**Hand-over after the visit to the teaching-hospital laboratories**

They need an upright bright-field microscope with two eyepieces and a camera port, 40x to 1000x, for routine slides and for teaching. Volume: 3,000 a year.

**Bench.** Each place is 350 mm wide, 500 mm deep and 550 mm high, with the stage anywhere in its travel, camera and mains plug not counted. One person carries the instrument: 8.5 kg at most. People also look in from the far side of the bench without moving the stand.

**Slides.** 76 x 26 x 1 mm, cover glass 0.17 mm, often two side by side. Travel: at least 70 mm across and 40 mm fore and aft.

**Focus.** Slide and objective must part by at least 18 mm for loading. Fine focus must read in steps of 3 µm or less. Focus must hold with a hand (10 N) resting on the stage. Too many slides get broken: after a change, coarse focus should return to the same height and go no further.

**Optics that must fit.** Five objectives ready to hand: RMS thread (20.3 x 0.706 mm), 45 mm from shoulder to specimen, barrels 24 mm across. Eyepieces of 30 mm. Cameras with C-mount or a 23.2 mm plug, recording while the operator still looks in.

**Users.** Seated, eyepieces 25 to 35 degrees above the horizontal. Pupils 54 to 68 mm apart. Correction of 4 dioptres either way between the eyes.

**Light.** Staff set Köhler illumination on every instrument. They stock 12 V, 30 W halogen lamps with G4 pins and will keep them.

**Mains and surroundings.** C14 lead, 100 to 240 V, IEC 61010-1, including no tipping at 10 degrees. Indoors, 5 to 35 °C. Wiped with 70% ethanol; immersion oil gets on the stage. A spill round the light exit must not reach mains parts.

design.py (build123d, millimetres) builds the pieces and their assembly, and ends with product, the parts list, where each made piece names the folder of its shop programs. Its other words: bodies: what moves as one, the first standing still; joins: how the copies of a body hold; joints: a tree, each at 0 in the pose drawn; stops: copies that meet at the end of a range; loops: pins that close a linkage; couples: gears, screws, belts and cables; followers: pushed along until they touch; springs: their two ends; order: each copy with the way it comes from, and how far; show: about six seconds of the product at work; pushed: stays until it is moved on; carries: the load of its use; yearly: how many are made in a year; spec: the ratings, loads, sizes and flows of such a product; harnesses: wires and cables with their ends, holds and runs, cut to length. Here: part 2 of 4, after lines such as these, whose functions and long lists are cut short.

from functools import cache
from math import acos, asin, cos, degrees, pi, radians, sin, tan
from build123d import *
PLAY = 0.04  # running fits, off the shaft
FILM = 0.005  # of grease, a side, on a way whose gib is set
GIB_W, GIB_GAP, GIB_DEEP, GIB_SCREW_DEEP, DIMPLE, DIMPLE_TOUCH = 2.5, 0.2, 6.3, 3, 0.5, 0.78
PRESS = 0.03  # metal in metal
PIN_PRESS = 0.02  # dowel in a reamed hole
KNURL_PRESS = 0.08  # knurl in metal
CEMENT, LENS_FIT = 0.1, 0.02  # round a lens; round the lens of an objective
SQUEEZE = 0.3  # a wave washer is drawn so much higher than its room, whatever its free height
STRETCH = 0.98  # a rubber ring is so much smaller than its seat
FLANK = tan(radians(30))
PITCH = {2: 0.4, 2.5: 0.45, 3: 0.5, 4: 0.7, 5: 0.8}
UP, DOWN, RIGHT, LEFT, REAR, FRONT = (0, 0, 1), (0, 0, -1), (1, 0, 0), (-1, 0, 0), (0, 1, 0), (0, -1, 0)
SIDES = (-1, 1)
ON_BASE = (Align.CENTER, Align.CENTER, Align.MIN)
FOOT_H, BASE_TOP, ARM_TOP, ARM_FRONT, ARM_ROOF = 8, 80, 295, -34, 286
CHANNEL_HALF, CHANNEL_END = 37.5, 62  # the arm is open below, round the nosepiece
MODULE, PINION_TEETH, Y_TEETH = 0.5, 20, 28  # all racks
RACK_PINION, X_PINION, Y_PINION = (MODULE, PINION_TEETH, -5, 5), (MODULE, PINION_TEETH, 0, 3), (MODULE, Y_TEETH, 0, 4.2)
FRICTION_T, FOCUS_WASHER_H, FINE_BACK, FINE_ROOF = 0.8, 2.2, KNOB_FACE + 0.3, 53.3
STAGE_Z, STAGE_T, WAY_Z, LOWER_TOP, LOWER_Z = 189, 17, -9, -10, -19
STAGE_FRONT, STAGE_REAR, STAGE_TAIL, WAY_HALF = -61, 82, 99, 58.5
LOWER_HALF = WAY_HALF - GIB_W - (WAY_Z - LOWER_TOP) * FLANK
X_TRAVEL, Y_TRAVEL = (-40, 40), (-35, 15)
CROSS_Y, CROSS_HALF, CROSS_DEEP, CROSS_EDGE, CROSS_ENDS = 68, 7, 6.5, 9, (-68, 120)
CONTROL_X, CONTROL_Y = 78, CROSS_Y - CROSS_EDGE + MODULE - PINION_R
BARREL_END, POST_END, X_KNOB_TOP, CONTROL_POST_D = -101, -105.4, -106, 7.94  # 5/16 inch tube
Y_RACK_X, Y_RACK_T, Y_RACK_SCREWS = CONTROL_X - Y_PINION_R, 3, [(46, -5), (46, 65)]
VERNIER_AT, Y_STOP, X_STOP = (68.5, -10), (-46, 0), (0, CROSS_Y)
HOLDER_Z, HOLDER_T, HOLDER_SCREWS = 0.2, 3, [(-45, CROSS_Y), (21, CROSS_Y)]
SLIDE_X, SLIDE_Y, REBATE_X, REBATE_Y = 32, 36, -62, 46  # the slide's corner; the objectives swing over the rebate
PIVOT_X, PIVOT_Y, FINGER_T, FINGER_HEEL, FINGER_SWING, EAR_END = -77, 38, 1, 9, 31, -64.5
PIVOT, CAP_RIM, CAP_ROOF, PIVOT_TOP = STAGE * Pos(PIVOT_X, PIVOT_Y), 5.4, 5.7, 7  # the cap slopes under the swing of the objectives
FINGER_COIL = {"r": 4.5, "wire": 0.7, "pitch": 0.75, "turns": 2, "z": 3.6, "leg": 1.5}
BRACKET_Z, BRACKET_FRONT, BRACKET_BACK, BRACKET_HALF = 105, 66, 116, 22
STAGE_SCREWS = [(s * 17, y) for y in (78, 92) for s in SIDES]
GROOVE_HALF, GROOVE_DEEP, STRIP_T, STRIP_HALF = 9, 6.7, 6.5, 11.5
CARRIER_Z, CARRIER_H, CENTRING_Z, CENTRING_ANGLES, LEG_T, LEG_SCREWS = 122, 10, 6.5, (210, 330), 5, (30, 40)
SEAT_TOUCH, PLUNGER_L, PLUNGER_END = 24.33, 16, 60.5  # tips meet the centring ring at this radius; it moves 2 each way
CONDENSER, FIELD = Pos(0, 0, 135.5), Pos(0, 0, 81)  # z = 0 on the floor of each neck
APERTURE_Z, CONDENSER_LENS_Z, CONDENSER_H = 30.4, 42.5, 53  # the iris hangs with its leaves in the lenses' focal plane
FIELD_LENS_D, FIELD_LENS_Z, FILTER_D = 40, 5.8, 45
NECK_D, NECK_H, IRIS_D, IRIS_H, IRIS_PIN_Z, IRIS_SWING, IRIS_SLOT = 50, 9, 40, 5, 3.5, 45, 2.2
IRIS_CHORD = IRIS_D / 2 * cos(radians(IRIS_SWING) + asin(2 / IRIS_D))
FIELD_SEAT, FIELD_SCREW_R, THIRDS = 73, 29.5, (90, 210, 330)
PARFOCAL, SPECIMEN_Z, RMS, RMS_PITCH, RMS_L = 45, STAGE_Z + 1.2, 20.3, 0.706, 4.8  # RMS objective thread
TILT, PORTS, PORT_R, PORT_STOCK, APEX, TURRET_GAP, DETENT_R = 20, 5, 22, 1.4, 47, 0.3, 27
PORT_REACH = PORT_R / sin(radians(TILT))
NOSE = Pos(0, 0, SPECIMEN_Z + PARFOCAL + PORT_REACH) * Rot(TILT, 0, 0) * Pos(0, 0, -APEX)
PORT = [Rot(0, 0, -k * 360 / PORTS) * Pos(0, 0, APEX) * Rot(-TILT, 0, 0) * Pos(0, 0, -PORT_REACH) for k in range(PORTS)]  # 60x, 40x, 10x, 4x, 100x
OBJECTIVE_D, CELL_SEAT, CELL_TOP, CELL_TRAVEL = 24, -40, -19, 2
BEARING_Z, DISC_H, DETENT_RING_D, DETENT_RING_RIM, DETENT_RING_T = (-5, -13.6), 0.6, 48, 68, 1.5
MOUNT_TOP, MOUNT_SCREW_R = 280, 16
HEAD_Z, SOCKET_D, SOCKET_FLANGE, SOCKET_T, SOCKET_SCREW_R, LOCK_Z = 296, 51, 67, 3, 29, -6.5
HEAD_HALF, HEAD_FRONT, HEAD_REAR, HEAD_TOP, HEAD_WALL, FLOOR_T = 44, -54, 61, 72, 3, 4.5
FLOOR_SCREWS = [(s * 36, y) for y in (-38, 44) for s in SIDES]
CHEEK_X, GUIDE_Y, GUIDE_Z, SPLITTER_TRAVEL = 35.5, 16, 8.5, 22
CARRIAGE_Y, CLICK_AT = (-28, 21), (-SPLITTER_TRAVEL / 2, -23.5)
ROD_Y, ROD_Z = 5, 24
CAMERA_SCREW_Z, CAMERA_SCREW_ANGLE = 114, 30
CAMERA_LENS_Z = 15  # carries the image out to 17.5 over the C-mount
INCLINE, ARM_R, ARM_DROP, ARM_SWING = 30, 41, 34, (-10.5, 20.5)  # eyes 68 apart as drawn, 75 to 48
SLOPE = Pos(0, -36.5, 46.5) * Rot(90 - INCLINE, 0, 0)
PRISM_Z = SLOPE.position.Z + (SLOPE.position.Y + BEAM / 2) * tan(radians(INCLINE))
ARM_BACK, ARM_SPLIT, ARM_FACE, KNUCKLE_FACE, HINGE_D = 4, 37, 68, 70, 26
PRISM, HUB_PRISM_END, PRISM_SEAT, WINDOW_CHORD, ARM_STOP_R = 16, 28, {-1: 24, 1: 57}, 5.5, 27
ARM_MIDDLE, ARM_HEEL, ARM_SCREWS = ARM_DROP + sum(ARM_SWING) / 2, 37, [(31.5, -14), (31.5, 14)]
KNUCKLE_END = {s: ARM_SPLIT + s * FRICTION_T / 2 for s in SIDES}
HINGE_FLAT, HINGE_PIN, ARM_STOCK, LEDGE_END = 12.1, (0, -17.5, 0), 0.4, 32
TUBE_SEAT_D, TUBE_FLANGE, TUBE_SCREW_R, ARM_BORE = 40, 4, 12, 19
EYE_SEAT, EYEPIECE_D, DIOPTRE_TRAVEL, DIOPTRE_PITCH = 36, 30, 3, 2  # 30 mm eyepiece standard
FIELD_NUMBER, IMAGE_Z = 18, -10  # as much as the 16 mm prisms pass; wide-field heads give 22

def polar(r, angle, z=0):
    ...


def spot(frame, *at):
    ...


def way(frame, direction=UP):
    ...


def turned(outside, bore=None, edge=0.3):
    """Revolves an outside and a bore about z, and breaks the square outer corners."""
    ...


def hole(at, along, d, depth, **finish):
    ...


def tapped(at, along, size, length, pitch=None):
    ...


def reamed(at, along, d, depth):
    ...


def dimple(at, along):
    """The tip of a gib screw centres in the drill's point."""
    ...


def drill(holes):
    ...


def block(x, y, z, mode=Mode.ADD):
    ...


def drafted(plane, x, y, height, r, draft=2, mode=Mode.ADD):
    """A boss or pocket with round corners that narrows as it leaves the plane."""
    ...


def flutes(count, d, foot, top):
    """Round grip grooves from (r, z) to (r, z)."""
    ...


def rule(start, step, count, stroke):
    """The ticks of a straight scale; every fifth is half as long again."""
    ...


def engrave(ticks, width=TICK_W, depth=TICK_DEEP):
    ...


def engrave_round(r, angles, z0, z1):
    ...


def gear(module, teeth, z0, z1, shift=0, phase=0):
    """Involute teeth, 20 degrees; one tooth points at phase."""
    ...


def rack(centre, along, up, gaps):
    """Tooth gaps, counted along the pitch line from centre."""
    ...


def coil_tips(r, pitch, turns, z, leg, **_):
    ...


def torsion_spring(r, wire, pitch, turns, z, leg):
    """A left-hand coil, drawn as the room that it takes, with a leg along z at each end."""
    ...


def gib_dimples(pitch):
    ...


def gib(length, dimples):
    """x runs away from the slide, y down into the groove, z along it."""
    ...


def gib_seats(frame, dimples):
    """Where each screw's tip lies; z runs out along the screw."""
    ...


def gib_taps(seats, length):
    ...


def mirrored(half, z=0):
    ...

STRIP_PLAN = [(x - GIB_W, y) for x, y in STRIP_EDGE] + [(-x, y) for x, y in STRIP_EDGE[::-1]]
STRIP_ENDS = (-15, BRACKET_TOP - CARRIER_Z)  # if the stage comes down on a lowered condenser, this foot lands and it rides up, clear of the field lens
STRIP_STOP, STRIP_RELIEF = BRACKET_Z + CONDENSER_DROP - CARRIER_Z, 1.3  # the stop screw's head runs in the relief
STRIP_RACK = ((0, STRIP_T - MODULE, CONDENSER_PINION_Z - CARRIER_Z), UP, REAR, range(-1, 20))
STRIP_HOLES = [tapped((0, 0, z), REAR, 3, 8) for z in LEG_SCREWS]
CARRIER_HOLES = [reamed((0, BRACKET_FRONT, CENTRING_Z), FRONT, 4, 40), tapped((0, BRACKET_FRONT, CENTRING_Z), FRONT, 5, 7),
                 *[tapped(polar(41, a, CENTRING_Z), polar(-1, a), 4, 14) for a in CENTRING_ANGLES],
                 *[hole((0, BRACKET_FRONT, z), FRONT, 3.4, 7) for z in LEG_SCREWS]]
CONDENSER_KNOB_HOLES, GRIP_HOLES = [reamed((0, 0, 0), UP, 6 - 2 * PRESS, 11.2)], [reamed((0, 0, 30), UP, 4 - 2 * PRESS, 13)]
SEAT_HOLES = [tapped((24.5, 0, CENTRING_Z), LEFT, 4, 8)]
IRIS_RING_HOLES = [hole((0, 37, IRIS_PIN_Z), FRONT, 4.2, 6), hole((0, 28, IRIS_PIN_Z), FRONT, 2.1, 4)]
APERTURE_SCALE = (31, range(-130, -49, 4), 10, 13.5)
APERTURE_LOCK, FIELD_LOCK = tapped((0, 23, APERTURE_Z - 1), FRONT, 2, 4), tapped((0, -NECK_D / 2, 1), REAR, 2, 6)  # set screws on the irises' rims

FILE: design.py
def make_condenser_rack():
    with BuildPart() as strip:
        with BuildSketch(Plane.XY.offset(STRIP_ENDS[0])):
            Polygon(*STRIP_PLAN, align=None)
        extrude(amount=STRIP_ENDS[1] - STRIP_ENDS[0], dir=UP)
        block((-STRIP_HALF, STRIP_HALF), (STRIP_T - STRIP_RELIEF, STRIP_T), (STRIP_ENDS[0], STRIP_STOP), Mode.SUBTRACT)
        rack(*STRIP_RACK)
        drill(STRIP_HOLES)
    return strip.part


def make_condenser_pinion():
    with BuildPart() as shaft:
        turned((-26, (8, -BRACKET_HALF - 1.5), (7, -BRACKET_HALF - 0.55), (8, -21.5), (12 - PLAY, -14), (8.5, 14), (12 - PLAY, BRACKET_HALF), (15, 37), (6, 48)), edge=0)
        gear(*RACK_PINION)
    return shaft.part


def condenser_knob_moulding():
    with BuildPart() as knob:
        turned((0, (29.5, 28.5, 12), (28.5, 23, 15.5)), (0, (24.5, 23.5, 11), (23.5, 20, 13.3), (0, 15.5)), 0)
        turned((0, (9.6, 10, 13.3)), (0, (5.6, 5.3, 13.3)), 0)
        flutes(12, 5, (17.4, 2), (15, 16))
    return knob.part


def make_condenser_knob():
    with BuildPart() as knob:
        add(condenser_knob_moulding())
        drill(CONDENSER_KNOB_HOLES)
    return knob.part


def carrier_casting():
    with BuildPart() as carrier:
        drafted(Plane.XY, (-BRACKET_HALF, BRACKET_HALF), (10, BRACKET_FRONT + 1.2), CARRIER_H, 2, 1)
        drafted(Plane.XY, (-BRACKET_HALF, BRACKET_HALF), (BRACKET_FRONT - LEG_T - 1, BRACKET_FRONT + 1.2), 45, 2, 1)
        drafted(Plane.XY.offset(CARRIER_H), (-18, 18), (20, BRACKET_FRONT - LEG_T - 1), 3 - CARRIER_H, 3, 3, Mode.SUBTRACT)
        turned((0, (68, 67.2, CARRIER_H)), edge=0)
        for a, end in zip(THIRDS, (BRACKET_FRONT - 2, 41, 41)):
            drafted(Plane.XY.rotated((0, 0, a)), (25, end), (-4.2, 4.2), CARRIER_H, 1.5)
        drafted(Plane.XY.offset(CARRIER_H), (20, 40), (-5, 5), 4 - CARRIER_H, 1, 3, Mode.SUBTRACT)  # the clamp screw moves with the ring
        with Locations((0, 0, 2.5)):
            Cone(28, 28.5, CARRIER_H - 2.5, align=ON_BASE, mode=Mode.SUBTRACT)
        Cone(22.3, 22.5, 2.5, align=ON_BASE, mode=Mode.SUBTRACT)
    return carrier.part


def make_condenser_carrier():
    with BuildPart() as carrier:
        add(carrier_casting())
        block((-30, 30), (BRACKET_FRONT, BRACKET_FRONT + 2), (0, 50), Mode.SUBTRACT)
        drill(CARRIER_HOLES)
    return carrier.part


def make_centring_ring():
    with BuildPart() as ring:
        turned((2.5, (50, 3.5), (50, 46.75, CARRIER_H)), (2.5, (37, CARRIER_H)))  # 37 mm condenser sleeve
        drill(SEAT_HOLES)
    return ring.part


def make_plunger_pin():
    with BuildPart() as pin:
        turned((0, (1, 4 - PLAY, 1.5), (4 - PLAY, PLUNGER_L)))
    return pin.part


PLUNGER_SPRING_L = PLUNGER_END - SEAT_TOUCH - PLUNGER_L


def make_plunger_spring():
    with BuildPart() as spring:
        turned((0, (3.8, PLUNGER_SPRING_L)), (0, (2.8, PLUNGER_SPRING_L)), 0)
    return spring.part


def make_thumbscrew_stem():
    with BuildPart() as stem:
        turned((0, (1, 4, 1.5), (4, 43)))
    return stem.part


def grip_moulding():
    with BuildPart() as grip:
        turned((30, (8.6, 8.2, 45), (8.2, 6.6, 46)), (30, (3.65, 3.4, 43), (0, 46)), 0)
        flutes(14, 1, (4.55, 29.5), (4.3, 46))
    return grip.part


def make_thumbscrew_grip():
    with BuildPart() as grip:
        add(grip_moulding())
        drill(GRIP_HOLES)
    return grip.part


def iris_slot():
    block((-30, 30), (IRIS_CHORD, 30), (IRIS_PIN_Z - IRIS_SLOT / 2, IRIS_PIN_Z + IRIS_SLOT / 2), Mode.SUBTRACT)


def make_condenser_base():
    with BuildPart() as base:
        turned((-8, (37 - PLAY, -3.5), (56, -0.6), (NECK_D - PLAY, NECK_H)), (-8, (30, 0), (IRIS_D, 4.4), (44.4, 5.4), (44, NECK_H)))
        iris_slot()
    return base.part


def make_condenser_top():
    with BuildPart() as top:
        turned((IRIS_H, (44, 8.2), (43.2, NECK_H), (62, 20), (62, 46, 24), (46, 32), (46, 36, 33.5), (36, 41), (36, 18, CONDENSER_H)),
               (IRIS_H, (IRIS_D, APERTURE_Z), (30 + CEMENT, CONDENSER_LENS_Z), (26, 43), (26, 12.5, 50), (12 + CEMENT, CONDENSER_H)))
        engrave_round(*APERTURE_SCALE)
        drill([APERTURE_LOCK])
    return top.part


IRIS_SLEEVE_HOLES = [tapped((0, IRIS_D / 2, IRIS_PIN_Z), FRONT, 2, 4.5)]


def make_iris_sleeve():
    """Carries the aperture ring's turn up to the iris"""
    top = APERTURE_Z - IRIS_H + 0.1
    with BuildPart() as sleeve:
        turned((0.3, (IRIS_D - 0.2, top)), (0.3, (33, top)))
        drill(IRIS_SLEEVE_HOLES)
    return sleeve.part


def iris_ring(d, top):
    turned((-0.5, (d, d - 0.4, top - 0.8), (d - 0.4, d - 2, top)), (-0.5, (d - 4.4, d - 4.8, top - 2), (NECK_D + 2, top)), 0)
    turned((-0.5, (NECK_D + 4, NECK_D + 4.3, top)), (-0.5, (NECK_D + 0.4, NECK_D + 0.15, top)), 0)


def aperture_ring_moulding():
    with BuildPart() as ring:
        iris_ring(68, NECK_H - 0.2)
        flutes(72, 1.4, (34.3, -1), (34.1, NECK_H))
    return ring.part


def make_aperture_ring():
    with BuildPart() as ring:
        add(aperture_ring_moulding())
        drill(IRIS_RING_HOLES)
    return ring.part


def field_ring_moulding():
    with BuildPart() as ring:
        iris_ring(73, 11)
        flutes(24, 2.4, (37.2, -1), (37, 11.5))
        engrave([(polar(32 if k % 5 else 31, a, 11), polar(34, a, 11)) for k, a in enumerate(range(-135, -44, 3))], 0.45, 0.15)
    return ring.part


def make_field_ring():
    with BuildPart() as ring:
        add(field_ring_moulding())
        drill(IRIS_RING_HOLES)
    return ring.part


FIELD_FLANGE = FIELD_SEAT - FIELD.position.Z
FIELD_HOLES = [hole(polar(FIELD_SCREW_R, a, FIELD_FLANGE - 3), UP, 3.4, 4) for a in THIRDS]


def make_field_housing():
    with BuildPart() as housing:
        turned((-27, (35, FIELD_FLANGE - 3), (66, FIELD_FLANGE), (NECK_D - PLAY, NECK_H)), (-27, (27, -25.5), (30 + CEMENT, 0), (IRIS_D, 4.4), (44.4, 5.4), (44, NECK_H)))
        iris_slot()
        drill(FIELD_HOLES + [FIELD_LOCK])
    return housing.part


def make_field_cell():
    """A filter lies in its mouth, over the crown of the lens."""
    with BuildPart() as cell:
        turned((IRIS_H + 0.1, (44, 8.2), (43.2, NECK_H), (NECK_D - 0.2, 12)), (IRIS_H + 0.1, (34, FIELD_LENS_Z), (FIELD_LENS_D + CEMENT, 10.6), (FILTER_D + 0.5, 12)))
    return cell.part


# ---------------------------------------------------------------- stage

Y_SCALE = rule((VERNIER_AT[0] - 4.3, -31, 0), REAR, 61, (-2.4, 0, 0))
X_SCALE = rule((-45, 77, 2), RIGHT, 91, (0, 2.4, 0))
Y_VERNIER = rule((-2.3, -4.5, -LOWER_Z - 0.2), (0, 0.9, 0), 11, (2, 0, 0))
X_VERNIER = rule((-16, 75.5, HOLDER_T), (0.9, 0, 0), 11, (0, -2, 0))
Y_STOP_SLOT = [(Y_STOP[0], Y_STOP[1] + t - s * 0.5) for s, t in zip(SIDES, Y_TRAVEL)]  # 4 wide, for a 3 mm pin
X_STOP_SLOT = [(X_STOP[0] - t + s * 0.5, 0) for s, t in zip(SIDES, X_TRAVEL)]
WAY_STRIP_L, WAY_LAND = 140, 53
WAY_STRIP_PLAN = [(WAY_LAND, WAY_Z), (WAY_LAND, LOWER_TOP), (LOWER_HALF, LOWER_TOP),
                  *[(WAY_HALF - (STAGE_T + WAY_Z) * FLANK - less, -STAGE_T) for less in (GIB_W, 0)], (WAY_HALF, WAY_Z)]
WAY_STRIPS = [Pos(0, (STAGE_FRONT + STAGE_REAR) / 2) * Rot(0, 0, 90 - 90 * s) for s in SIDES]
WAY_DIMPLES = [dimple((WAY_HALF - GIB_SCREW_DEEP * FLANK, (k - 1.5) * 36, WAY_Z - GIB_SCREW_DEEP), Vector(-1, 0, FLANK).normalized()) for k in range(4)]
CROSS_GIB, CROSS_GIB_L, CROSS_DIMPLES = Plane((0, CROSS_Y + CROSS_HALF - GIB_W, 0), x_dir=REAR, z_dir=LEFT).location, 168, gib_dimples(48)
WAY_GIB_SEATS, CROSS_GIB_SEATS = gib_seats(WAY_STRIPS[0], WAY_DIMPLES), gib_seats(CROSS_GIB, CROSS_DIMPLES)
UPPER_HOLES = [tapped((*Y_STOP, WAY_Z), UP, 3, 4.5), reamed((*X_STOP, -CROSS_DEEP), DOWN, 3 - PIN_PRESS, 5), *gib_taps(WAY_GIB_SEATS, 7), *gib_taps(CROSS_GIB_SEATS, 5.8)]
LOWER_HOLES = [*[hole((x, y, LOWER_Z), UP, 4.5, 6) for x, y in STAGE_SCREWS], *[tapped((x, y, LOWER_Z), UP, 3, 9) for x, y in Y_RACK_SCREWS]]
CROSS_SIDE = [(CROSS_EDGE, -CROSS_DEEP), (CROSS_EDGE, (CROSS_HALF - FILM - CROSS_EDGE) / FLANK), (CROSS_HALF - FILM - HOLDER_Z * FLANK, HOLDER_Z)]
CROSS_PLAN = [(y - GIB_W, z) for y, z in CROSS_SIDE] + [(-y, z) for y, z in CROSS_SIDE[::-1]]
CROSS_RACK = ((CONTROL_X, MODULE - CROSS_EDGE, 0), RIGHT, FRONT, range(-28, 27))
CROSS_HOLES = [tapped((x, 0, HOLDER_Z), DOWN, 3, 8) for x, _ in HOLDER_SCREWS]
Y_RACK = ((Y_RACK_X, CONTROL_Y, 0), REAR, RIGHT, range(-25, 14))
Y_RACK_SIZE = ((Y_RACK_X + MODULE - 30, Y_RACK_X + MODULE), (-17, 78), (-Y_RACK_T, 0))
Y_RACK_HOLES = [*[hole((x, y, 0), DOWN, 3.4, 4) for x, y in Y_RACK_SCREWS], hole((*VERNIER_AT, 0), DOWN, 2.7, 4)]
VERNIER_SIZE = ((-2.5, 2.5), (-6, 6), (0, -LOWER_Z - 0.2))
VERNIER_HOLES = [tapped((0, 0, 0), UP, 2.5, 6)]
FINGER_TIPS = coil_tips(**FINGER_COIL)
HOLDER_HOLES = [reamed((PIVOT_X, PIVOT_Y, HOLDER_T), DOWN, 5, 4), hole((PIVOT_X + FINGER_TIPS[0].X, PIVOT_Y + FINGER_TIPS[0].Y, HOLDER_T), DOWN, 0.8, 3)]
FINGER_HOLES = [reamed((0, 0, FINGER_T), DOWN, 4, 3)]
FINGER_CAP_HOLES = [hole((FINGER_TIPS[1].X, FINGER_TIPS[1].Y, CAP_ROOF), UP, 0.8, 2)]


def upper_plate_core():
    under = Plane.XY.offset(-STAGE_T)
    with BuildPart() as core:
        for x, y, top, r in [((-53.4, 53.4), (-80, 100), LOWER_TOP + 0.3, 2), ((-WAY_LAND, WAY_LAND), (STAGE_FRONT + 4, 55.5), -3.5, 2),
                             *[((s * 28, s * 42), (-80, 100), WAY_Z + 0.2, 2) for s in SIDES],
                             *[((s * wall, s * x), (y, end), -3.5, r) for s, wall, end in ((-1, 61, 55.5), (1, 59.8, 42)) for x, y, r in ((72, -57, 4), (76.5, -53, 5), (79, 0, 2))],
                             ((-81.5, -61), (45, 78), LOWER_TOP, 3), ((59.8, 68), (35, 78), LOWER_TOP, 3), ((59.8, 81.5), (68, 78), LOWER_TOP, 3),
                             *[((s * 59.8, s * 68), (33, 55.5), -3.5, 2) for s in SIDES]]:
            drafted(under, x, y, STAGE_T + top, r, 3)
        with Locations((CONTROL_X, CONTROL_Y, -STAGE_T)):
            Cone(5.7, 5, 13.5, align=ON_BASE)
        drafted(Plane.XY.offset(WAY_Z - 0.3), (Y_STOP[0] - 3, Y_STOP[0] + 3), (Y_STOP[1] - 3, Y_STOP[1] + 3), 8, 2.5, -3, Mode.SUBTRACT)  # boss for the stop screw
    return core.part


def upper_plate_casting():
    under = Plane.XY.offset(-STAGE_T)
    with BuildPart() as plate:
        with BuildSketch(under) as plan:
            add(mirrored([(80, STAGE_FRONT), (87, STAGE_REAR)]))
            fillet(plan.vertices().group_by(Axis.Y)[0], 14)
            fillet(plan.vertices().group_by(Axis.Y)[-1], 3)
        extrude(amount=STAGE_T + 2, taper=2)
        block((-95, 95), (-70, 76), (0.5, 5), Mode.SUBTRACT)
        drafted(under, (80, 90), (CONTROL_Y - 12, CONTROL_Y + 12), 9, 1.5)  # guard over the pinion
        drafted(under, (86.6, 90), (CONTROL_Y - 12, CONTROL_Y + 12), -7, 1.5)
        add(upper_plate_core(), mode=Mode.SUBTRACT)
        top = Plane.XY.offset(0.5)
        drafted(top, (-100, 100), (CROSS_Y - 6.5, CROSS_Y + 6.5), -CROSS_DEEP, 2, 3, Mode.SUBTRACT)
        drafted(top, (-18, 18), (-36, 50), -5, 17, 3, Mode.SUBTRACT)
        drafted(top, (VERNIER_AT[0] - 3.5, VERNIER_AT[0] + 3.5), (-33, 33), -5, 1, 3, Mode.SUBTRACT)
    return plate.part


def make_upper_plate():
    with BuildPart() as plate:
        add(upper_plate_casting())
        block((-95, 95), (-70, 76.5), (0, 5), Mode.SUBTRACT)
        for s, half in zip(SIDES, (WAY_HALF + GIB_GAP, WAY_HALF)):
            with BuildSketch(Plane.XZ):
                Polygon((s * 30, WAY_Z), (s * 30, WAY_Z - 9), (s * (half - 9 * FLANK), WAY_Z - 9), (s * half, WAY_Z), align=None)
            extrude(amount=100, both=True, mode=Mode.SUBTRACT)
        extrude(Pos(0, CROSS_Y) * (Plane.YZ * mirrored([(CROSS_HALF + CROSS_DEEP * FLANK, -CROSS_DEEP), (CROSS_HALF, 0)])), 100, both=True, mode=Mode.SUBTRACT)
        drill(UPPER_HOLES + [hole((CONTROL_X, CONTROL_Y, -STAGE_T), UP, 12.25, 14, tap=13, tap_depth=7)])
        engrave(Y_SCALE + X_SCALE)
    return plate.part


def make_way_strip():
    """Brass, so that the plates don't run on each other. The right one is bonded in, the left one is the gib"""
    with BuildPart() as strip:
        with BuildSketch(Plane.XZ):
            Polygon(*WAY_STRIP_PLAN, align=None)
        extrude(amount=WAY_STRIP_L / 2, both=True)
        drill(WAY_DIMPLES)
    return strip.part


def make_cross_gib():
    return gib(CROSS_GIB_L, CROSS_DIMPLES)


def lower_plate_casting():
    with BuildPart() as plate:
        top = Plane.XY.offset(LOWER_TOP + 0.5)
        with BuildSketch(top):
            with Locations((0, (STAGE_FRONT + STAGE_TAIL) / 2)):
                Rectangle(2 * LOWER_HALF + 1.8, STAGE_TAIL - STAGE_FRONT)
        with BuildSketch(Plane.XY.offset(LOWER_Z - 0.5)):
            with Locations((0, (STAGE_FRONT + STAGE_TAIL) / 2)):
                Rectangle(2 * LOWER_HALF + 1.8 - 20 * FLANK, STAGE_TAIL - STAGE_FRONT - 0.6)
        loft(ruled=True)
        for half, deep in ((42.5, 5.5), (50.5, 2.2)):
            drafted(top, (-half, half), (STAGE_FRONT + 3.5, STAGE_TAIL - 2), -deep, 4, 4, Mode.SUBTRACT)
        with Locations((0, 0, LOWER_Z - 0.5)):
            Cone(21, 21.4, 5, align=ON_BASE, mode=Mode.SUBTRACT)
    return plate.part


def make_lower_plate():
    half = LOWER_HALF - FILM
    with BuildPart() as plate:
        add(lower_plate_casting())
        extrude(Plane.XZ * mirrored([(half + (LOWER_Z - LOWER_TOP) * FLANK, LOWER_Z), (half, LOWER_TOP)]), 110, both=True, mode=Mode.INTERSECT)
        with BuildSketch(Plane.XY.offset(LOWER_TOP)):
            SlotArc(Edge.make_line(*Y_STOP_SLOT), 4)
        extrude(amount=LOWER_Z - LOWER_TOP, mode=Mode.SUBTRACT)
        drill(LOWER_HOLES)
    return plate.part


def make_cross_slide():
    with BuildPart() as bar:
        with BuildSketch(Plane.YZ.offset(CROSS_ENDS[0])):
            Polygon(*CROSS_PLAN, align=None)
        extrude(amount=CROSS_ENDS[1] - CROSS_ENDS[0], dir=RIGHT)
        rack(*CROSS_RACK)
        with BuildSketch(Plane.XY.offset(-CROSS_DEEP)):
            SlotArc(Edge.make_line(*X_STOP_SLOT), 4)
        extrude(amount=2.2, mode=Mode.SUBTRACT)
        drill(CROSS_HOLES)
    return bar.part


def make_y_rack():
    with BuildPart() as bar:
        block(*Y_RACK_SIZE)
        rack(*Y_RACK)
        drill(Y_RACK_HOLES)
    return bar.part


def make_vernier():
    with BuildPart() as post:
        block(*VERNIER_SIZE)
        drill(VERNIER_HOLES)
        engrave(Y_VERNIER)
    return post.part


def make_control_bush():
    with BuildPart() as bush:
        turned((-1.5, (16, 0), (11.8, 1.2), (13, 6), (11.5, 10.5)), (-1.5, (CONTROL_POST_D - PRESS, 10.5)))
    return bush.part


def make_control_post():
    with BuildPart() as post:
        turned((POST_END, (CONTROL_POST_D, BARREL_END - 1.5), (7, BARREL_END - 0.55), (CONTROL_POST_D, 10.6)), (POST_END, (5, 10.6)), 0)
    return post.part


def make_y_barrel():
    with BuildPart() as barrel:
        turned((BARREL_END, (11, -6), (10 + PRESS, -1.5)), (BARREL_END, (8, -1.5)), 0)
    return barrel.part


def make_y_pinion():
    with BuildPart() as pinion:
        gear(*Y_PINION)
        Cylinder(5, 10, mode=Mode.SUBTRACT)
    return pinion.part


def make_x_axle():
    with BuildPart() as axle:
        turned((X_KNOB_TOP - 12, (4.5, X_KNOB_TOP), (4.9, 10.6), (4 + PRESS, 13.6)))
    return axle.part


def make_x_pinion():
    with BuildPart() as pinion:
        gear(*X_PINION)
        Cylinder(2, 10, mode=Mode.SUBTRACT)
    return pinion.part


Y_KNOB_HOLES, X_KNOB_HOLES = [reamed((0, 0, 30), DOWN, 11 - 4 * PRESS, 12)], [reamed((0, 0, 0), UP, 4.5 - 2 * PRESS, 12.5)]


def y_knob_moulding():
    with BuildPart() as knob:
        turned((0, (30, 29.5, 10), (29.5, 27, 21), (24.4, 24, 29), (24, 22, 30)), (0, (25.6, 25, 10), (25, 20, 21), (20, 19.6, 28), (12, 30)), 0)
        turned((19, (14.4, 14.8, 30)), (19, (10.6, 10.38, 30)), 0)
        flutes(24, 1.6, (15.4, -0.5), (15, 18))
    return knob.part


def make_y_knob():
    with BuildPart() as knob:
        add(y_knob_moulding())
        drill(Y_KNOB_HOLES)
    return knob.part


def x_knob_moulding():
    with BuildPart() as knob:
        turned((0, (29.5, 27.5, 8), (27.5, 23.5, 17), (23.5, 21, 18)), (0, (25, 23, 8), (23, 19.5, 16), (0, 18)), 0)
        turned((0, (9, 9.4, 16)), (0, (4.15, 3.8, 16)), 0)
        flutes(24, 1.6, (15.2, -0.5), (13, 16))
    return knob.part


def make_x_knob():
    with BuildPart() as knob:
        add(x_knob_moulding())
        drill(X_KNOB_HOLES)
    return knob.part


def holder_outline():
    """Its corner takes one or two 76 x 26 slides."""
    with BuildSketch() as plan:
        Polygon((SLIDE_X, -15), (42, -15), (42, 76), (-60, 76), (-85, 52), (-85, 30), (-69, 30), (-64, SLIDE_Y), (-30, SLIDE_Y), (-28, 49), (14, 49), (16, SLIDE_Y),
                *[(SLIDE_X + x, SLIDE_Y + y) for x, y in ((-3, 0), (0, 4), (3, 1), (0, -3))], align=None)
        fillet(plan.vertices(), 1.5)
        with Locations(*HOLDER_SCREWS):
            Circle(1.7, mode=Mode.SUBTRACT)
    return plan.face()


def make_slide_holder():
    with BuildPart() as holder:
        extrude(holder_outline(), HOLDER_T)
        block((-90, EAR_END), (20, PIVOT_Y + FINGER_HEEL), (0, FINGER_T + 0.1), Mode.SUBTRACT)
        fillet(holder.edges().filter_by(Axis.Z).sort_by_distance((EAR_END, PIVOT_Y + FINGER_HEEL, 1))[0], 3.5)
        with BuildSketch(Plane.XY.offset(FINGER_T)):
            with Locations((REBATE_X, REBATE_Y)):
                RectangleRounded(120, 80, 6, align=(Align.MIN, Align.MAX))
        extrude(amount=HOLDER_T, mode=Mode.SUBTRACT)
        drill(HOLDER_HOLES)
        engrave(X_VERNIER)
    return holder.part


def finger_outline():
    """Two heels meet the step under the holder, shut and open."""
    heel = Vector(-5, FINGER_HEEL).rotate(Axis.Z, FINGER_SWING)
    with BuildSketch() as plan:
        with BuildLine():
            Polyline((0, FINGER_HEEL), (6, FINGER_HEEL), (11, -5))
            ThreePointArc((11, -5), (39, -27), (70, -47))
            ThreePointArc((70, -47), (72, -51), (68, -53))
            ThreePointArc((68, -53), (22, -34), (-5, -6))
            Line((-5, -6), (-22, -1))
            ThreePointArc((-22, -1), (-24, 2), (-21, 4))
            Polyline((-21, 4), (-10, 2.5), heel, polar(FINGER_HEEL, 90 + FINGER_SWING))
            CenterArc((0, 0), FINGER_HEEL, 90, FINGER_SWING)
        make_face()
    return plan.face()


def make_finger():
    with BuildPart() as finger:
        extrude(finger_outline(), FINGER_T, dir=UP)
        drill(FINGER_HOLES)
    return finger.part


def make_finger_pivot():
    with BuildPart() as pivot:
        turned((0.3, (4 + KNURL_PRESS, HOLDER_Z + FINGER_T), (5 - PLAY / 2, CAP_ROOF), (4 + KNURL_PRESS, PIVOT_TOP)), edge=0.15)
    return pivot.part


def make_finger_cap():
    with BuildPart() as cap:
        turned((3.3, (16, CAP_RIM), (16, 7.5, PIVOT_TOP)), (3.3, (10.4, CAP_ROOF), (4, PIVOT_TOP)), 0.1)
        drill(FINGER_CAP_HOLES)
    return cap.part


def make_finger_spring():
    return torsion_spring(**FINGER_COIL)


def make_holder_screw():
    with BuildPart() as screw:
        turned((-7, (3, -1), (2.3, 0), (7, 1), (4.5, 3), (8, 6.5), (8, 6, 7.5)))
    return screw.part


# ---------------------------------------------------------------- nosepiece and objectives

IN_NOSE = NOSE.inverse()
MOUNT_HOLES = [tapped((0, 0, -TURRET_GAP), UP, 5, 11.5), tapped((0, DETENT_R, 0), UP, 4, 19), hole(spot(IN_NOSE, 0, 0, MOUNT_TOP), way(IN_NOSE, DOWN), 15, 36),
               *[tapped(spot(IN_NOSE, polar(MOUNT_SCREW_R, a, MOUNT_TOP)), way(IN_NOSE, DOWN), 3, 7) for a in THIRDS]]
DETENT_PIN = polar(30.5, 100, -TURRET_GAP - DETENT_RING_T)
TURRET_HOLES = [*[tapped(port.position, way(port), RMS, RMS_L + 1.2, RMS_PITCH) for port in PORT], *[hole(port.position, way(port), 15, 18) for port in PORT],
                reamed(DETENT_PIN, DOWN, 3 - PIN_PRESS, 4.2)]
DETENT_HOLES = [reamed(DETENT_PIN, UP, 3, 3), *[hole(polar(DETENT_R, 90 + k * 360 / PORTS, -TURRET_GAP), DOWN, 1, 2, countersink=2) for k in range(PORTS)]]
SEAT_4X, SEATS_10X = -3.2, (-36.1, -23.3)  # lens seats that put the focus on the specimen
RMS_SPIGOT = ((19.3, 1.1), (RMS, RMS_L))


def nose_mount_blank():
    with BuildPart() as mount:
        turned((-TURRET_GAP, (8, 0), (66, 2), (61, 39)), edge=0)
    return mount.part


def make_nose_mount():
    with BuildPart() as mount:
        add(nose_mount_blank())
        split(bisect_by=Plane(IN_NOSE * Pos(0, 0, MOUNT_TOP)), keep=Keep.BOTTOM)
        drill(MOUNT_HOLES)
    return mount.part


def make_shroud():
    with BuildPart() as shroud:
        turned((2, (66, 69, 48)), edge=0)
        drafted(Plane.XY.offset(48), (-13, 13), (-35.6, -20), -20, 2, 1.5)  # blank for an analyser slot
        split(bisect_by=Plane(IN_NOSE * Pos(0, ARM_FRONT, 281) * Rot(-TILT, 0, 0)), keep=Keep.BOTTOM)
        with BuildSketch(Plane(IN_NOSE * Plane.YZ.location)):  # flange under the arm, and the lip across its end
            Polygon((ARM_FRONT, 280), (10, 264), (11, 266.4), (ARM_FRONT + 3.4, 281.3), (ARM_FRONT + 1.6, ARM_ROOF - 0.2), (ARM_FRONT, ARM_ROOF - 0.2), align=None)
        extrude(amount=CHANNEL_HALF, both=True)
        drafted(Plane.XZ, (1.9 - CHANNEL_HALF, CHANNEL_HALF - 1.9), (-5, 60), 45, 1, -0.7, Mode.INTERSECT)
        with Locations(IN_NOSE * Pos(0, ARM_FRONT + 0.9, 280)):
            Box(80, 1.8, ARM_ROOF - 280.2, align=ON_BASE)
        with Locations((0, 0, 2)):
            Cone(30.55, 31.35, 74, align=ON_BASE, mode=Mode.SUBTRACT)
        split(bisect_by=Plane((0, 0, 2.1), z_dir=(0, 0.01, 1)))
    return shroud.part


def turret_blank():
    rim = APEX - PORT_REACH / cos(radians(TILT)) + 35 * tan(radians(TILT)) - PORT_STOCK
    low = rim - 22 * tan(radians(TILT))
    with BuildPart() as turret:
        upper, lower = (z - TURRET_GAP for z in BEARING_Z)
        turned((low, (26, 70, rim), (70, -TURRET_GAP - DETENT_RING_T), (DETENT_RING_D - PLAY, -TURRET_GAP)),
               (low, (14, lower), (12.99, lower + 5), (11.5, upper), (12.99, -TURRET_GAP)), 0.2)  # two 686 bearings, N7
    return turret.part


def make_turret():
    with BuildPart() as turret:
        add(turret_blank())
        for port in PORT:  # flat seats for the objectives' shoulders
            split(bisect_by=Plane(port))
        drill(TURRET_HOLES)
    return turret.part


def make_detent_ring():
    """The hardened track of the ball, with its five seats."""
    with BuildPart() as ring:
        turned((DETENT_PIN.Z, (DETENT_RING_RIM, -TURRET_GAP)), (DETENT_PIN.Z, (DETENT_RING_D, -TURRET_GAP)), 0)
        drill(DETENT_HOLES)
    return ring.part


def make_turret_grip():
    with BuildPart() as grip:
        turned((-9.5, (73, 75.6, -8.3), (75.6, 75.2, -2.2), (75.2, 73, -1.2)), (-9.5, (70 * STRETCH, -1.2)), 0)
        flutes(72, 1.2, (38.1, -10), (37.9, -1))
    return grip.part


def make_barrel_4x():
    with BuildPart() as barrel:
        turned((-29, (22, OBJECTIVE_D, -28), (OBJECTIVE_D, 0), *RMS_SPIGOT), (-29, (11, SEAT_4X), (12.5 + LENS_FIT, RMS_L)))
    return barrel.part


def make_barrel_10x():
    with BuildPart() as barrel:
        turned((-39, (13, 18, -36), (OBJECTIVE_D, 0), *RMS_SPIGOT), (-39, (8.5, SEATS_10X[0]), (10 + LENS_FIT, SEATS_10X[1]), (12.5 + LENS_FIT, RMS_L)))
    return barrel.part


# ---------------------------------------------------------------- head

SOCKET_HOLES = [*[hole(polar(SOCKET_SCREW_R, a), DOWN, 3.4, 4, countersink=6.8) for a in THIRDS],
                *[hole(polar(MOUNT_SCREW_R, a, -12), DOWN, 3.4, 5, countersink=6.8) for a in THIRDS],
                *[tapped(polar(SOCKET_D / 2, a, LOCK_Z), polar(-1, a), 4, 6) for a in (0, 120, 240)]]
ARM_STOPS = [polar(s * ARM_STOP_R, -s * ARM_MIDDLE) for s in SIDES]
SHELL_HOLES = [*[tapped((x, y, FLOOR_T), UP, 3, 6) for x, y in FLOOR_SCREWS], hole((HEAD_HALF, ROD_Y, ROD_Z), LEFT, 4.3, 6),
               *[reamed(spot(SLOPE, at), way(SLOPE, DOWN), 3 - PIN_PRESS, 5) for at in (*ARM_STOPS, HINGE_PIN)]]
FLOOR_HOLES = [*[hole((x, y, 0), UP, 3.4, 5, countersink=6.8) for x, y in FLOOR_SCREWS],
               *[reamed((s * 40, t * GUIDE_Y, GUIDE_Z), (-s, 0, 0), 4 - PIN_PRESS, 6) for s in SIDES for t in SIDES],
               *[hole((s * CLICK_AT[0], CLICK_AT[1], FLOOR_T), DOWN, 1, 1.5, countersink=2) for s in SIDES]]
CARRIAGE_END = CHEEK_X - SPLITTER_TRAVEL
CARRIAGE_PLAN = [(-CHEEK_X, FLOOR_T + 0.5), (CARRIAGE_END, FLOOR_T + 0.5), (CARRIAGE_END, PRISM_Z),  # grooves leave air under the prisms
                 *[(x + dx, PRISM_Z - dz) for x in (0, -SPLITTER_TRAVEL) for dx, dz in ((9, 0), (9, 1), (-9, 1), (-9, 0))], (-CHEEK_X, PRISM_Z)]
CARRIAGE_HOLES = [reamed((CARRIAGE_END, -GUIDE_Y, GUIDE_Z), LEFT, 4 + PLAY, 51), hole((CARRIAGE_END, GUIDE_Y, GUIDE_Z), LEFT, 4.3, 51),
                  *[hole((x, 0, FLOOR_T + 0.5), UP, 17.5, 28) for x in (0, -SPLITTER_TRAVEL)], tapped((CARRIAGE_END, ROD_Y, ROD_Z), LEFT, 3, 8),
                  hole((*CLICK_AT, FLOOR_T + 0.5), UP, 3.3, 28, tap=4, tap_depth=11, pitch=PITCH[4])]
PULL_KNOB_HOLES = [tapped((0, 0, 0), UP, 3, 6.5)]
HEAD_LEAN, ROD_L = 1.5, 31.5
ROD_PLATE = Pos(HEAD_HALF, ROD_Y, 0.3) * Rot(0, -HEAD_LEAN, 0) * Pos(0, 0, ROD_Z - 0.3) * Plane.YZ.location


def make_head_socket():
    with BuildPart() as socket:
        turned((MOUNT_TOP - HEAD_Z, (SOCKET_D - PLAY, -SOCKET_T), (SOCKET_FLANGE, 0)), (MOUNT_TOP - HEAD_Z, (20, -12), (42.5, 0)))
        drill(SOCKET_HOLES)
    return socket.part


def make_dovetail():
    with BuildPart() as ring:
        turned((-11.7, (37, -11), (37, 31.4, -3), (31.4, -1), (34, 0), (28.6, 1.2), (30, FLOOR_T)), (-11.7, (22, -8), (25 + CEMENT, FLOOR_T)))
    return ring.part


def head_form(wall):
    with BuildPart() as form:
        drafted(Plane.XY.offset(0.3), (wall - HEAD_HALF, HEAD_HALF - wall), (HEAD_FRONT + wall, HEAD_REAR - wall), 70, 5.5 - wall, HEAD_LEAN)
        with BuildSketch(Plane.YZ):
            with BuildLine():
                roof = ThreePointArc((66, 10 - 1.5 * wall), (15, 49 - 1.2 * wall), (-60, 70 - wall))
                Polyline(roof @ 1, (-60, -1), (66, -1), roof @ 0)
            make_face()
        extrude(amount=50, both=True, mode=Mode.INTERSECT)
        if not wall:
            fillet(form.faces().sort_by(SortBy.AREA)[-1].edges(), 2)
        turned((35, (66 - 2 * wall, 45 - 2 * wall, HEAD_TOP - 1.6 * wall)), edge=0)
        split(bisect_by=Plane(SLOPE).offset(-wall or 0.5), keep=Keep.BOTTOM)
    return form.part


@cache
def shell_casting():
    with BuildPart() as room:
        add(head_form(HEAD_WALL))
        for x, y in FLOOR_SCREWS:
            drafted(Plane.XY.offset(FLOOR_T), (x * 0.92, x * 1.4), (y - 2.9, y + 2.9), 45, 2.8, -0.8, Mode.SUBTRACT)
    with BuildPart() as shell:
        add(head_form(0))
        add(room.part, mode=Mode.SUBTRACT)
    return shell.part


def make_head_shell():
    with BuildPart() as shell:
        add(shell_casting())
        split(bisect_by=Plane(SLOPE), keep=Keep.BOTTOM)
        drill(SHELL_HOLES + [hole(SLOPE.position, way(SLOPE, DOWN), HINGE_D, 5), hole((0, 0, HEAD_TOP), DOWN, 30, 8)])
    return shell.part


def floor_casting():
    gap = HEAD_WALL + 0.3
    with BuildPart() as floor:
        drafted(Plane.XY.offset(-0.5), (gap - HEAD_HALF, HEAD_HALF - gap), (HEAD_FRONT + gap, HEAD_REAR - gap), FLOOR_T + 0.5, 3)
        for s in SIDES:
            drafted(Plane.XY.offset(FLOOR_T), (s * CHEEK_X, s * 40), (-22, 22), 9, 1.5)
    return floor.part


def make_head_floor():
    with BuildPart() as floor:
        add(floor_casting())
        split(bisect_by=Plane.XY)
        drill(FLOOR_HOLES + [hole((0, 0, 0), UP, 30, 5)])
    return floor.part


def make_prism_carriage():
    with BuildPart() as carriage:
        with BuildSketch(Plane.XZ.offset(-CARRIAGE_Y[1])):
            Polygon(*CARRIAGE_PLAN, align=None)
        extrude(amount=CARRIAGE_Y[1] - CARRIAGE_Y[0])
        drill(CARRIAGE_HOLES)
    return carriage.part


def make_pull_rod():
    with BuildPart() as rod:
        turned((-5, (3, -1), (2.3, 0), (4, ROD_L), (2.3, ROD_L + 1), (3, ROD_L + 5)))
    return rod.part


def make_pull_knob():
    with BuildPart() as knob:
        turned((0, (7, 11.5)), edge=0.5)
        drill(PULL_KNOB_HOLES)
    return knob.part


def make_rod_plate():
    with BuildPart() as plate:
        with BuildSketch():
            with Locations((11.5, 0)):
                RectangleRounded(36, 19, 2.5)
            Circle(2.5, mode=Mode.SUBTRACT)
        extrude(amount=0.5)
    return plate.part


def make_camera_foot():
    with BuildPart() as foot:
        turned((-5, (30, -1.5), (28.4, 0), (44, 8.6), (43, 9.2), (43.6, 20), (43.6, 35, 26), (35, 33)), (-5, (20, CAMERA_LENS_Z), (22 + CEMENT, 21), (25.4, 23), (25, 33)))
    return foot.part


def make_lock_collar():
    with BuildPart() as collar:
        turned((0, (31, 14.5)), (0, (25, 8), (26, 14.5)), 0.5)
    return collar.part

def make_camera_tube():
    with BuildPart() as tube:
        turned((25, (25, 43), (23.8, 44.5), (25.6, 87.5), (27.6, 91.5), (26.6, 103), (25.4, 119)), (25, (21, 85), (23.2, 119)))  # 23.2 mm camera seat
    return tube.part


ADAPTER_HOLES = [tapped(polar(17, CAMERA_SCREW_ANGLE, CAMERA_SCREW_Z - 108), polar(-1, CAMERA_SCREW_ANGLE), 3, 5)]


def make_camera_adapter():
    with BuildPart() as adapter:
        turned((0, (34, 14), (24.2, 15.2), (25.4, 18)), (0, (25.45, 11), (20, 18)))  # C-mount, 25.4 x 0.794
        drill(ADAPTER_HOLES)
    return adapter.part


def make_adapter_screw():
    with BuildPart() as screw:
        turned((0, (3, 11), (3, 7.5, 13), (7.5, 23)))
    return screw.part


# ---------------------------------------------------------------- binocular

EYE_SCALE = [(polar(11.5, a, 4), polar(15, a, 4)) for a in range(-60, -19, 8)]
DIOPTRE_SCALE = (20.5, range(132, 229, 24), 13, 16)
HINGE_NUT_HOLES = [hole((s * 15.5, 0, 0), UP, 2, 5) for s in SIDES]  # for a pin spanner
DIOPTRE_HOLES = [tapped((0, -20.5, 8.5), REAR, 3, 4)]
HINGE_HOLES = [reamed(HINGE_PIN, UP, 3 + PLAY, 5)]  # a pin in the shell keeps the windows in line with the arms' stops
TUBE_HOLES = [hole(polar(TUBE_SCREW_R, a), UP, 3.3, TUBE_FLANGE + 0.5) for a in (60, 180, 300)]  # each tube shifts 0.4 any way, to merge the two images


def make_hinge_tube():
    with BuildPart() as tube:
        turned((-8, (HINGE_D, -HEAD_WALL), (24.8, -1.8), (HINGE_D - PLAY, 0), (42, ARM_BACK), (HINGE_D - PLAY, KNUCKLE_FACE + 1.6)),
               (-8, (23, 65), (22, KNUCKLE_FACE + 1.6)))
        for s in SIDES:  # windows for the prisms
            with Locations(Rot(0, 0, -s * ARM_MIDDLE) * Pos(s * (WINDOW_CHORD + 5), 0, PRISM_SEAT[s] - PRISM / 2)):
                Box(10, 30, PRISM + 1, mode=Mode.SUBTRACT)
        with Locations(Rot(0, 0, -ARM_MIDDLE) * Pos(HINGE_FLAT + 5, 0, ARM_SPLIT - FRICTION_T)):
            Box(10, 30, KNUCKLE_FACE, align=ON_BASE, mode=Mode.SUBTRACT)
        drill(HINGE_HOLES)
    return tube.part


def make_hinge_washer():
    """Keyed to the tube's flat between the knuckles, so that one arm can't drag the other"""
    with BuildPart() as washer:
        with BuildSketch() as bore:
            Circle(HINGE_D / 2 + 0.05)
            split(bisect_by=Plane.YZ.offset(HINGE_FLAT + 0.05), keep=Keep.BOTTOM)
        Cylinder(16.4, FRICTION_T, align=ON_BASE)
        extrude(bore.sketch, FRICTION_T, mode=Mode.SUBTRACT)
    return washer.part


def make_hinge_nut():
    with BuildPart() as nut:
        turned((0, (36, 4)), (0, (HINGE_D, 4)))
        drill(HINGE_NUT_HOLES)
    return nut.part


def make_hinge_cap():
    with BuildPart() as cap:
        turned((-4, (22, 0.6), (21.2, 1.6), (32, 4)))
        engrave(EYE_SCALE)
    return cap.part


def arm_outline(side, z, inset=0):
    """Square-shouldered at the head, round at the eye tube."""
    along = (z - ARM_BACK) / (ARM_FACE - ARM_BACK)
    with BuildSketch() as plan:
        Polygon((0, 0), (28.5, -19.5), (ARM_R + 19.5, -19.5), (ARM_R + 19.5, 19.5), (34, 19.5), (0, 12), align=None)
        if along + inset:
            offset(amount=-along - inset, kind=Kind.INTERSECTION)
        fillet(plan.vertices().group_by(Axis.X)[-1], 8 + 10 * along - inset)
    return Pos(0, 0, z) * Rot(0, 90 - 90 * side, 0) * plan.face()


def arm_heel(side):
    """The back slants along the folding prism."""
    return Plane((side * ARM_HEEL, 0, ARM_BACK), z_dir=(-side, 0, 1))


def knuckle_room(side):
    """Where the other arm's knuckle turns."""
    return Solid.make_cone(17.2, 17.8, 34.5, Plane((0, 0, KNUCKLE_END[side]), z_dir=(0, 0, -side)))


@cache
def arm_casting(side):
    seat = PRISM_SEAT[side] - ARM_STOCK
    with BuildPart() as room:
        loft([arm_outline(side, ARM_BACK, 2.2), arm_outline(side, ARM_FACE - 5, 2.2)], ruled=True)
        Cone(19.3, 20.3, ARM_FACE, align=ON_BASE, mode=Mode.SUBTRACT)
        for x, y in ARM_SCREWS:
            drafted(Plane.XY, (side * (x - 2.7), side * (x + 2.7)), (y * 0.8, y * 2), ARM_FACE, 2.5, -1.2, Mode.SUBTRACT)
            drafted(Plane.XY.offset(seat), (side * (LEDGE_END - 2.5), side * LEDGE_END), (y * 0.35, y), ARM_FACE - seat, 1, -1, Mode.SUBTRACT)  # ledge for the folding prism
    low, high = (KNUCKLE_END[side], KNUCKLE_FACE) if side > 0 else (ARM_BACK, KNUCKLE_END[side])
    with BuildPart() as arm:
        loft([arm_outline(side, ARM_BACK), arm_outline(side, ARM_FACE + ARM_STOCK)], ruled=True)
        add(knuckle_room(side), mode=Mode.SUBTRACT)
        turned((low, (33.6, 32.6, high)), edge=0)
        add(room.part, mode=Mode.SUBTRACT)
        with Locations((0, 0, low)):
            Cone(12.7, 12.2, high - low, align=ON_BASE, mode=Mode.SUBTRACT)
        drafted(Plane.XY.offset(seat), (0, side * 25), (ARM_STOCK - PRISM / 2, PRISM / 2 - ARM_STOCK), -seat, 1, -1, Mode.SUBTRACT)
        split(bisect_by=arm_heel(side))
    return arm.part


def arm_holes(side):
    return [tapped((side * x, y, ARM_BACK), UP, 2.5, 6) for x, y in ARM_SCREWS] + [tapped(Vector(side * ARM_R, 0, ARM_FACE) + Vector(h["at"]) * side, DOWN, 2.5, 6) for h in TUBE_HOLES]


def prism_arm(side):
    with BuildPart() as arm:
        add(arm_casting(side))
        block((0, side * (LEDGE_END + 1)), ((-PRISM - CEMENT) / 2, (PRISM + CEMENT) / 2), (0, PRISM_SEAT[side]), Mode.SUBTRACT)  # both prisms lie on one milled seat
        with Locations((side * ARM_R, 0, ARM_FACE)):
            Cylinder(TUBE_SEAT_D / 2, 1, align=ON_BASE, mode=Mode.SUBTRACT)
        drill(arm_holes(side) + [hole((0, 0, 0), UP, HINGE_D, 80), hole((side * ARM_R, 0, ARM_FACE), DOWN, ARM_BORE, 5.5)])
    return arm.part


def make_left_arm():
    return prism_arm(-1)


def make_right_arm():
    return prism_arm(1)


COVER_BEND = (ARM_HEEL - 0.4, ARM_HEEL + 0.68)  # in the flat: 45 degrees, radius 1


def cover_outline():
    with BuildSketch() as plan:
        Polygon((0, 0), (28.5, -19), (69.5, -19), (69.5, 19), (34, 19), (0, 11.5), align=None)
        fillet(plan.vertices().group_by(Axis.X)[-1], 13)
        Circle(21.4, mode=Mode.SUBTRACT)
        half = (ARM_SWING[1] - ARM_SWING[0]) / 2 - degrees(0.2 / ARM_STOP_R)
        SlotArc(Edge.make_three_point_arc(*(polar(ARM_STOP_R, a) for a in (-half, 0, half))), 3.4, mode=Mode.SUBTRACT)  # ends the swing
        with Locations(*ARM_SCREWS):
            Circle(1.4, mode=Mode.SUBTRACT)
    return plan.face()


def arm_cover(side):
    start, end = COVER_BEND
    line = Axis((start, 0, ARM_BACK + 1), FRONT)
    with BuildPart() as cover:
        extrude(Pos(0, 0, ARM_BACK) * cover_outline(), 1, dir=DOWN)
        flap = Pos(start - end, 0) * cover.part.split(Plane.YZ.offset(end))
        split(bisect_by=Plane.YZ.offset(start), keep=Keep.BOTTOM)
        revolve(cover.faces().sort_by(Axis.X)[-1], line, 45)
        add(flap.rotate(line, 45))
        if side < 0:
            mirror(about=Plane.YZ, mode=Mode.REPLACE)
    return cover.part


def make_left_cover():
    return arm_cover(-1)


def make_right_cover():
    return arm_cover(1)


def make_eye_tube():
    with BuildPart() as tube:
        turned((0, (37, 6), (35, 7), (36.5, EYE_SEAT)), (0, (FIELD_NUMBER, TUBE_FLANGE), (EYEPIECE_D, EYE_SEAT)))
        drill(TUBE_HOLES)
    return tube.part


def make_dioptre_tube():
    with BuildPart() as tube:
        turned((0, (38, 6 - DIOPTRE_TRAVEL), (32.8, 10 + DIOPTRE_TRAVEL), (36, 21)), (0, (FIELD_NUMBER, TUBE_FLANGE), (30.4, 21)))
        drill(TUBE_HOLES)
    return tube.part


def make_dioptre_ring():
    with BuildPart() as ring:
        turned((6, (41, 31), (41, 37, 34), (34, EYE_SEAT)), (6, (36, 23), (36.4, 26), (EYEPIECE_D, EYE_SEAT)))
        drill(DIOPTRE_HOLES)
        engrave_round(*DIOPTRE_SCALE)
    return ring.part


def make_eyepiece_barrel():
    with BuildPart() as barrel:
        turned((-20, (EYEPIECE_D - PLAY, 0), (34, 22), (31, 30.5)), (-20, (27, IMAGE_Z), (25.5, 5), (25 + CEMENT, 17), (22 + CEMENT, 28), (20, 28.5), (20, 24, 30.5)))
    return barrel.part


def make_field_stop():
    with BuildPart() as stop:
        turned((0, (26.8, 1)), (0, (FIELD_NUMBER, 1)), 0)
    return stop.part


def make_eyecup():
    with BuildPart() as cup:
        turned((22, (38.6, 38.2, 33)), (22, (31 * STRETCH, 30.5), (27, 29, 33)), 0)
        fillet(cup.edges().filter_by(GeomType.CIRCLE).group_by(Axis.Z)[-1].sort_by(SortBy.RADIUS)[-1], 1.5)
    return cup.part


# ---------------------------------------------------------------- bought parts

HEADS = {"ISO7045": {2.5: (5, 2.1), 3: (5.6, 2.4), 4: (8, 3.1)}, "ISO4762": {2: (3.8, 2), 3: (5.5, 3), 4: (7, 4)}}


@cache
def make_screw(standard, d, length):
    with BuildPart() as screw:
        if standard == "ISO4026":
            turned((-length, (d, 0)), edge=0.12 * d)
        elif standard == "ISO10642":
            turned((-length, (d, -0.62 * d), (d, 2.24 * d, 0)))
        else:
            turned((-length, (d, 0), HEADS[standard][d]))
        with BuildSketch(screw.faces().sort_by(Axis.Z)[-1]):
            if standard == "ISO7045":
                Rectangle(d, 0.7)
                Rectangle(0.7, d)
            else:
                RegularPolygon(0.3 * d, 6)
        extrude(amount=-0.4 * d, mode=Mode.SUBTRACT)
    return screw.part


@cache
def make_round(d, length, bore=0):
    """Dowels, standoffs and washers."""
    with BuildPart() as part:
        turned((0, (d, length)), (0, (bore, length)), 0.1)
    return part.part


def make_bearing_ring(outer):
    """Bearing 686; the row of balls is the ridge in the outer ring."""
    gap = 0.04 * outer
    race = (0, (8.2 + gap, 1.5), (8.2 + gap, 7.4 + gap, 2.5), (7.4 + gap, 8.2 + gap, 3.5), (8.2 + gap, 5))
    with BuildPart() as ring:
        turned(*(((0, (13, 5)), race) if outer else (race, (0, (6, 5)))), 0.1)
    return ring.part


def make_nut(flats, height, d):
    with BuildPart() as nut:
        with BuildSketch():
            RegularPolygon(flats / 2, 6, major_radius=False)
            Circle(d / 2, mode=Mode.SUBTRACT)
        extrude(amount=height)
    return nut.part


def make_clinch_nut():
    with BuildPart() as nut:
        turned((-0.9, (4.2, 0), (6.3, 1.5)), (-0.9, (3, 1.5)), 0)
    return nut.part


def make_clip(groove, outside, thick, gap):
    with BuildPart() as clip:
        turned((0, (outside, thick)), (0, (groove, thick)), 0)
        block((0, outside), (-gap / 2, gap / 2), (0, thick), Mode.SUBTRACT)
    return clip.part


def make_wave_washer(bore, outside, thick, high):
    wave = (high + SQUEEZE - thick) / 2
    rims = [Edge.make_spline([polar(d / 2, a, (high - thick) / 2 + wave * cos(radians(3 * a))) for a in range(0, 360, 10)], periodic=True) for d in (bore, outside)]
    with BuildPart() as washer:
        extrude(Face.make_surface_from_curves(*rims), thick, dir=UP)
    return washer.part
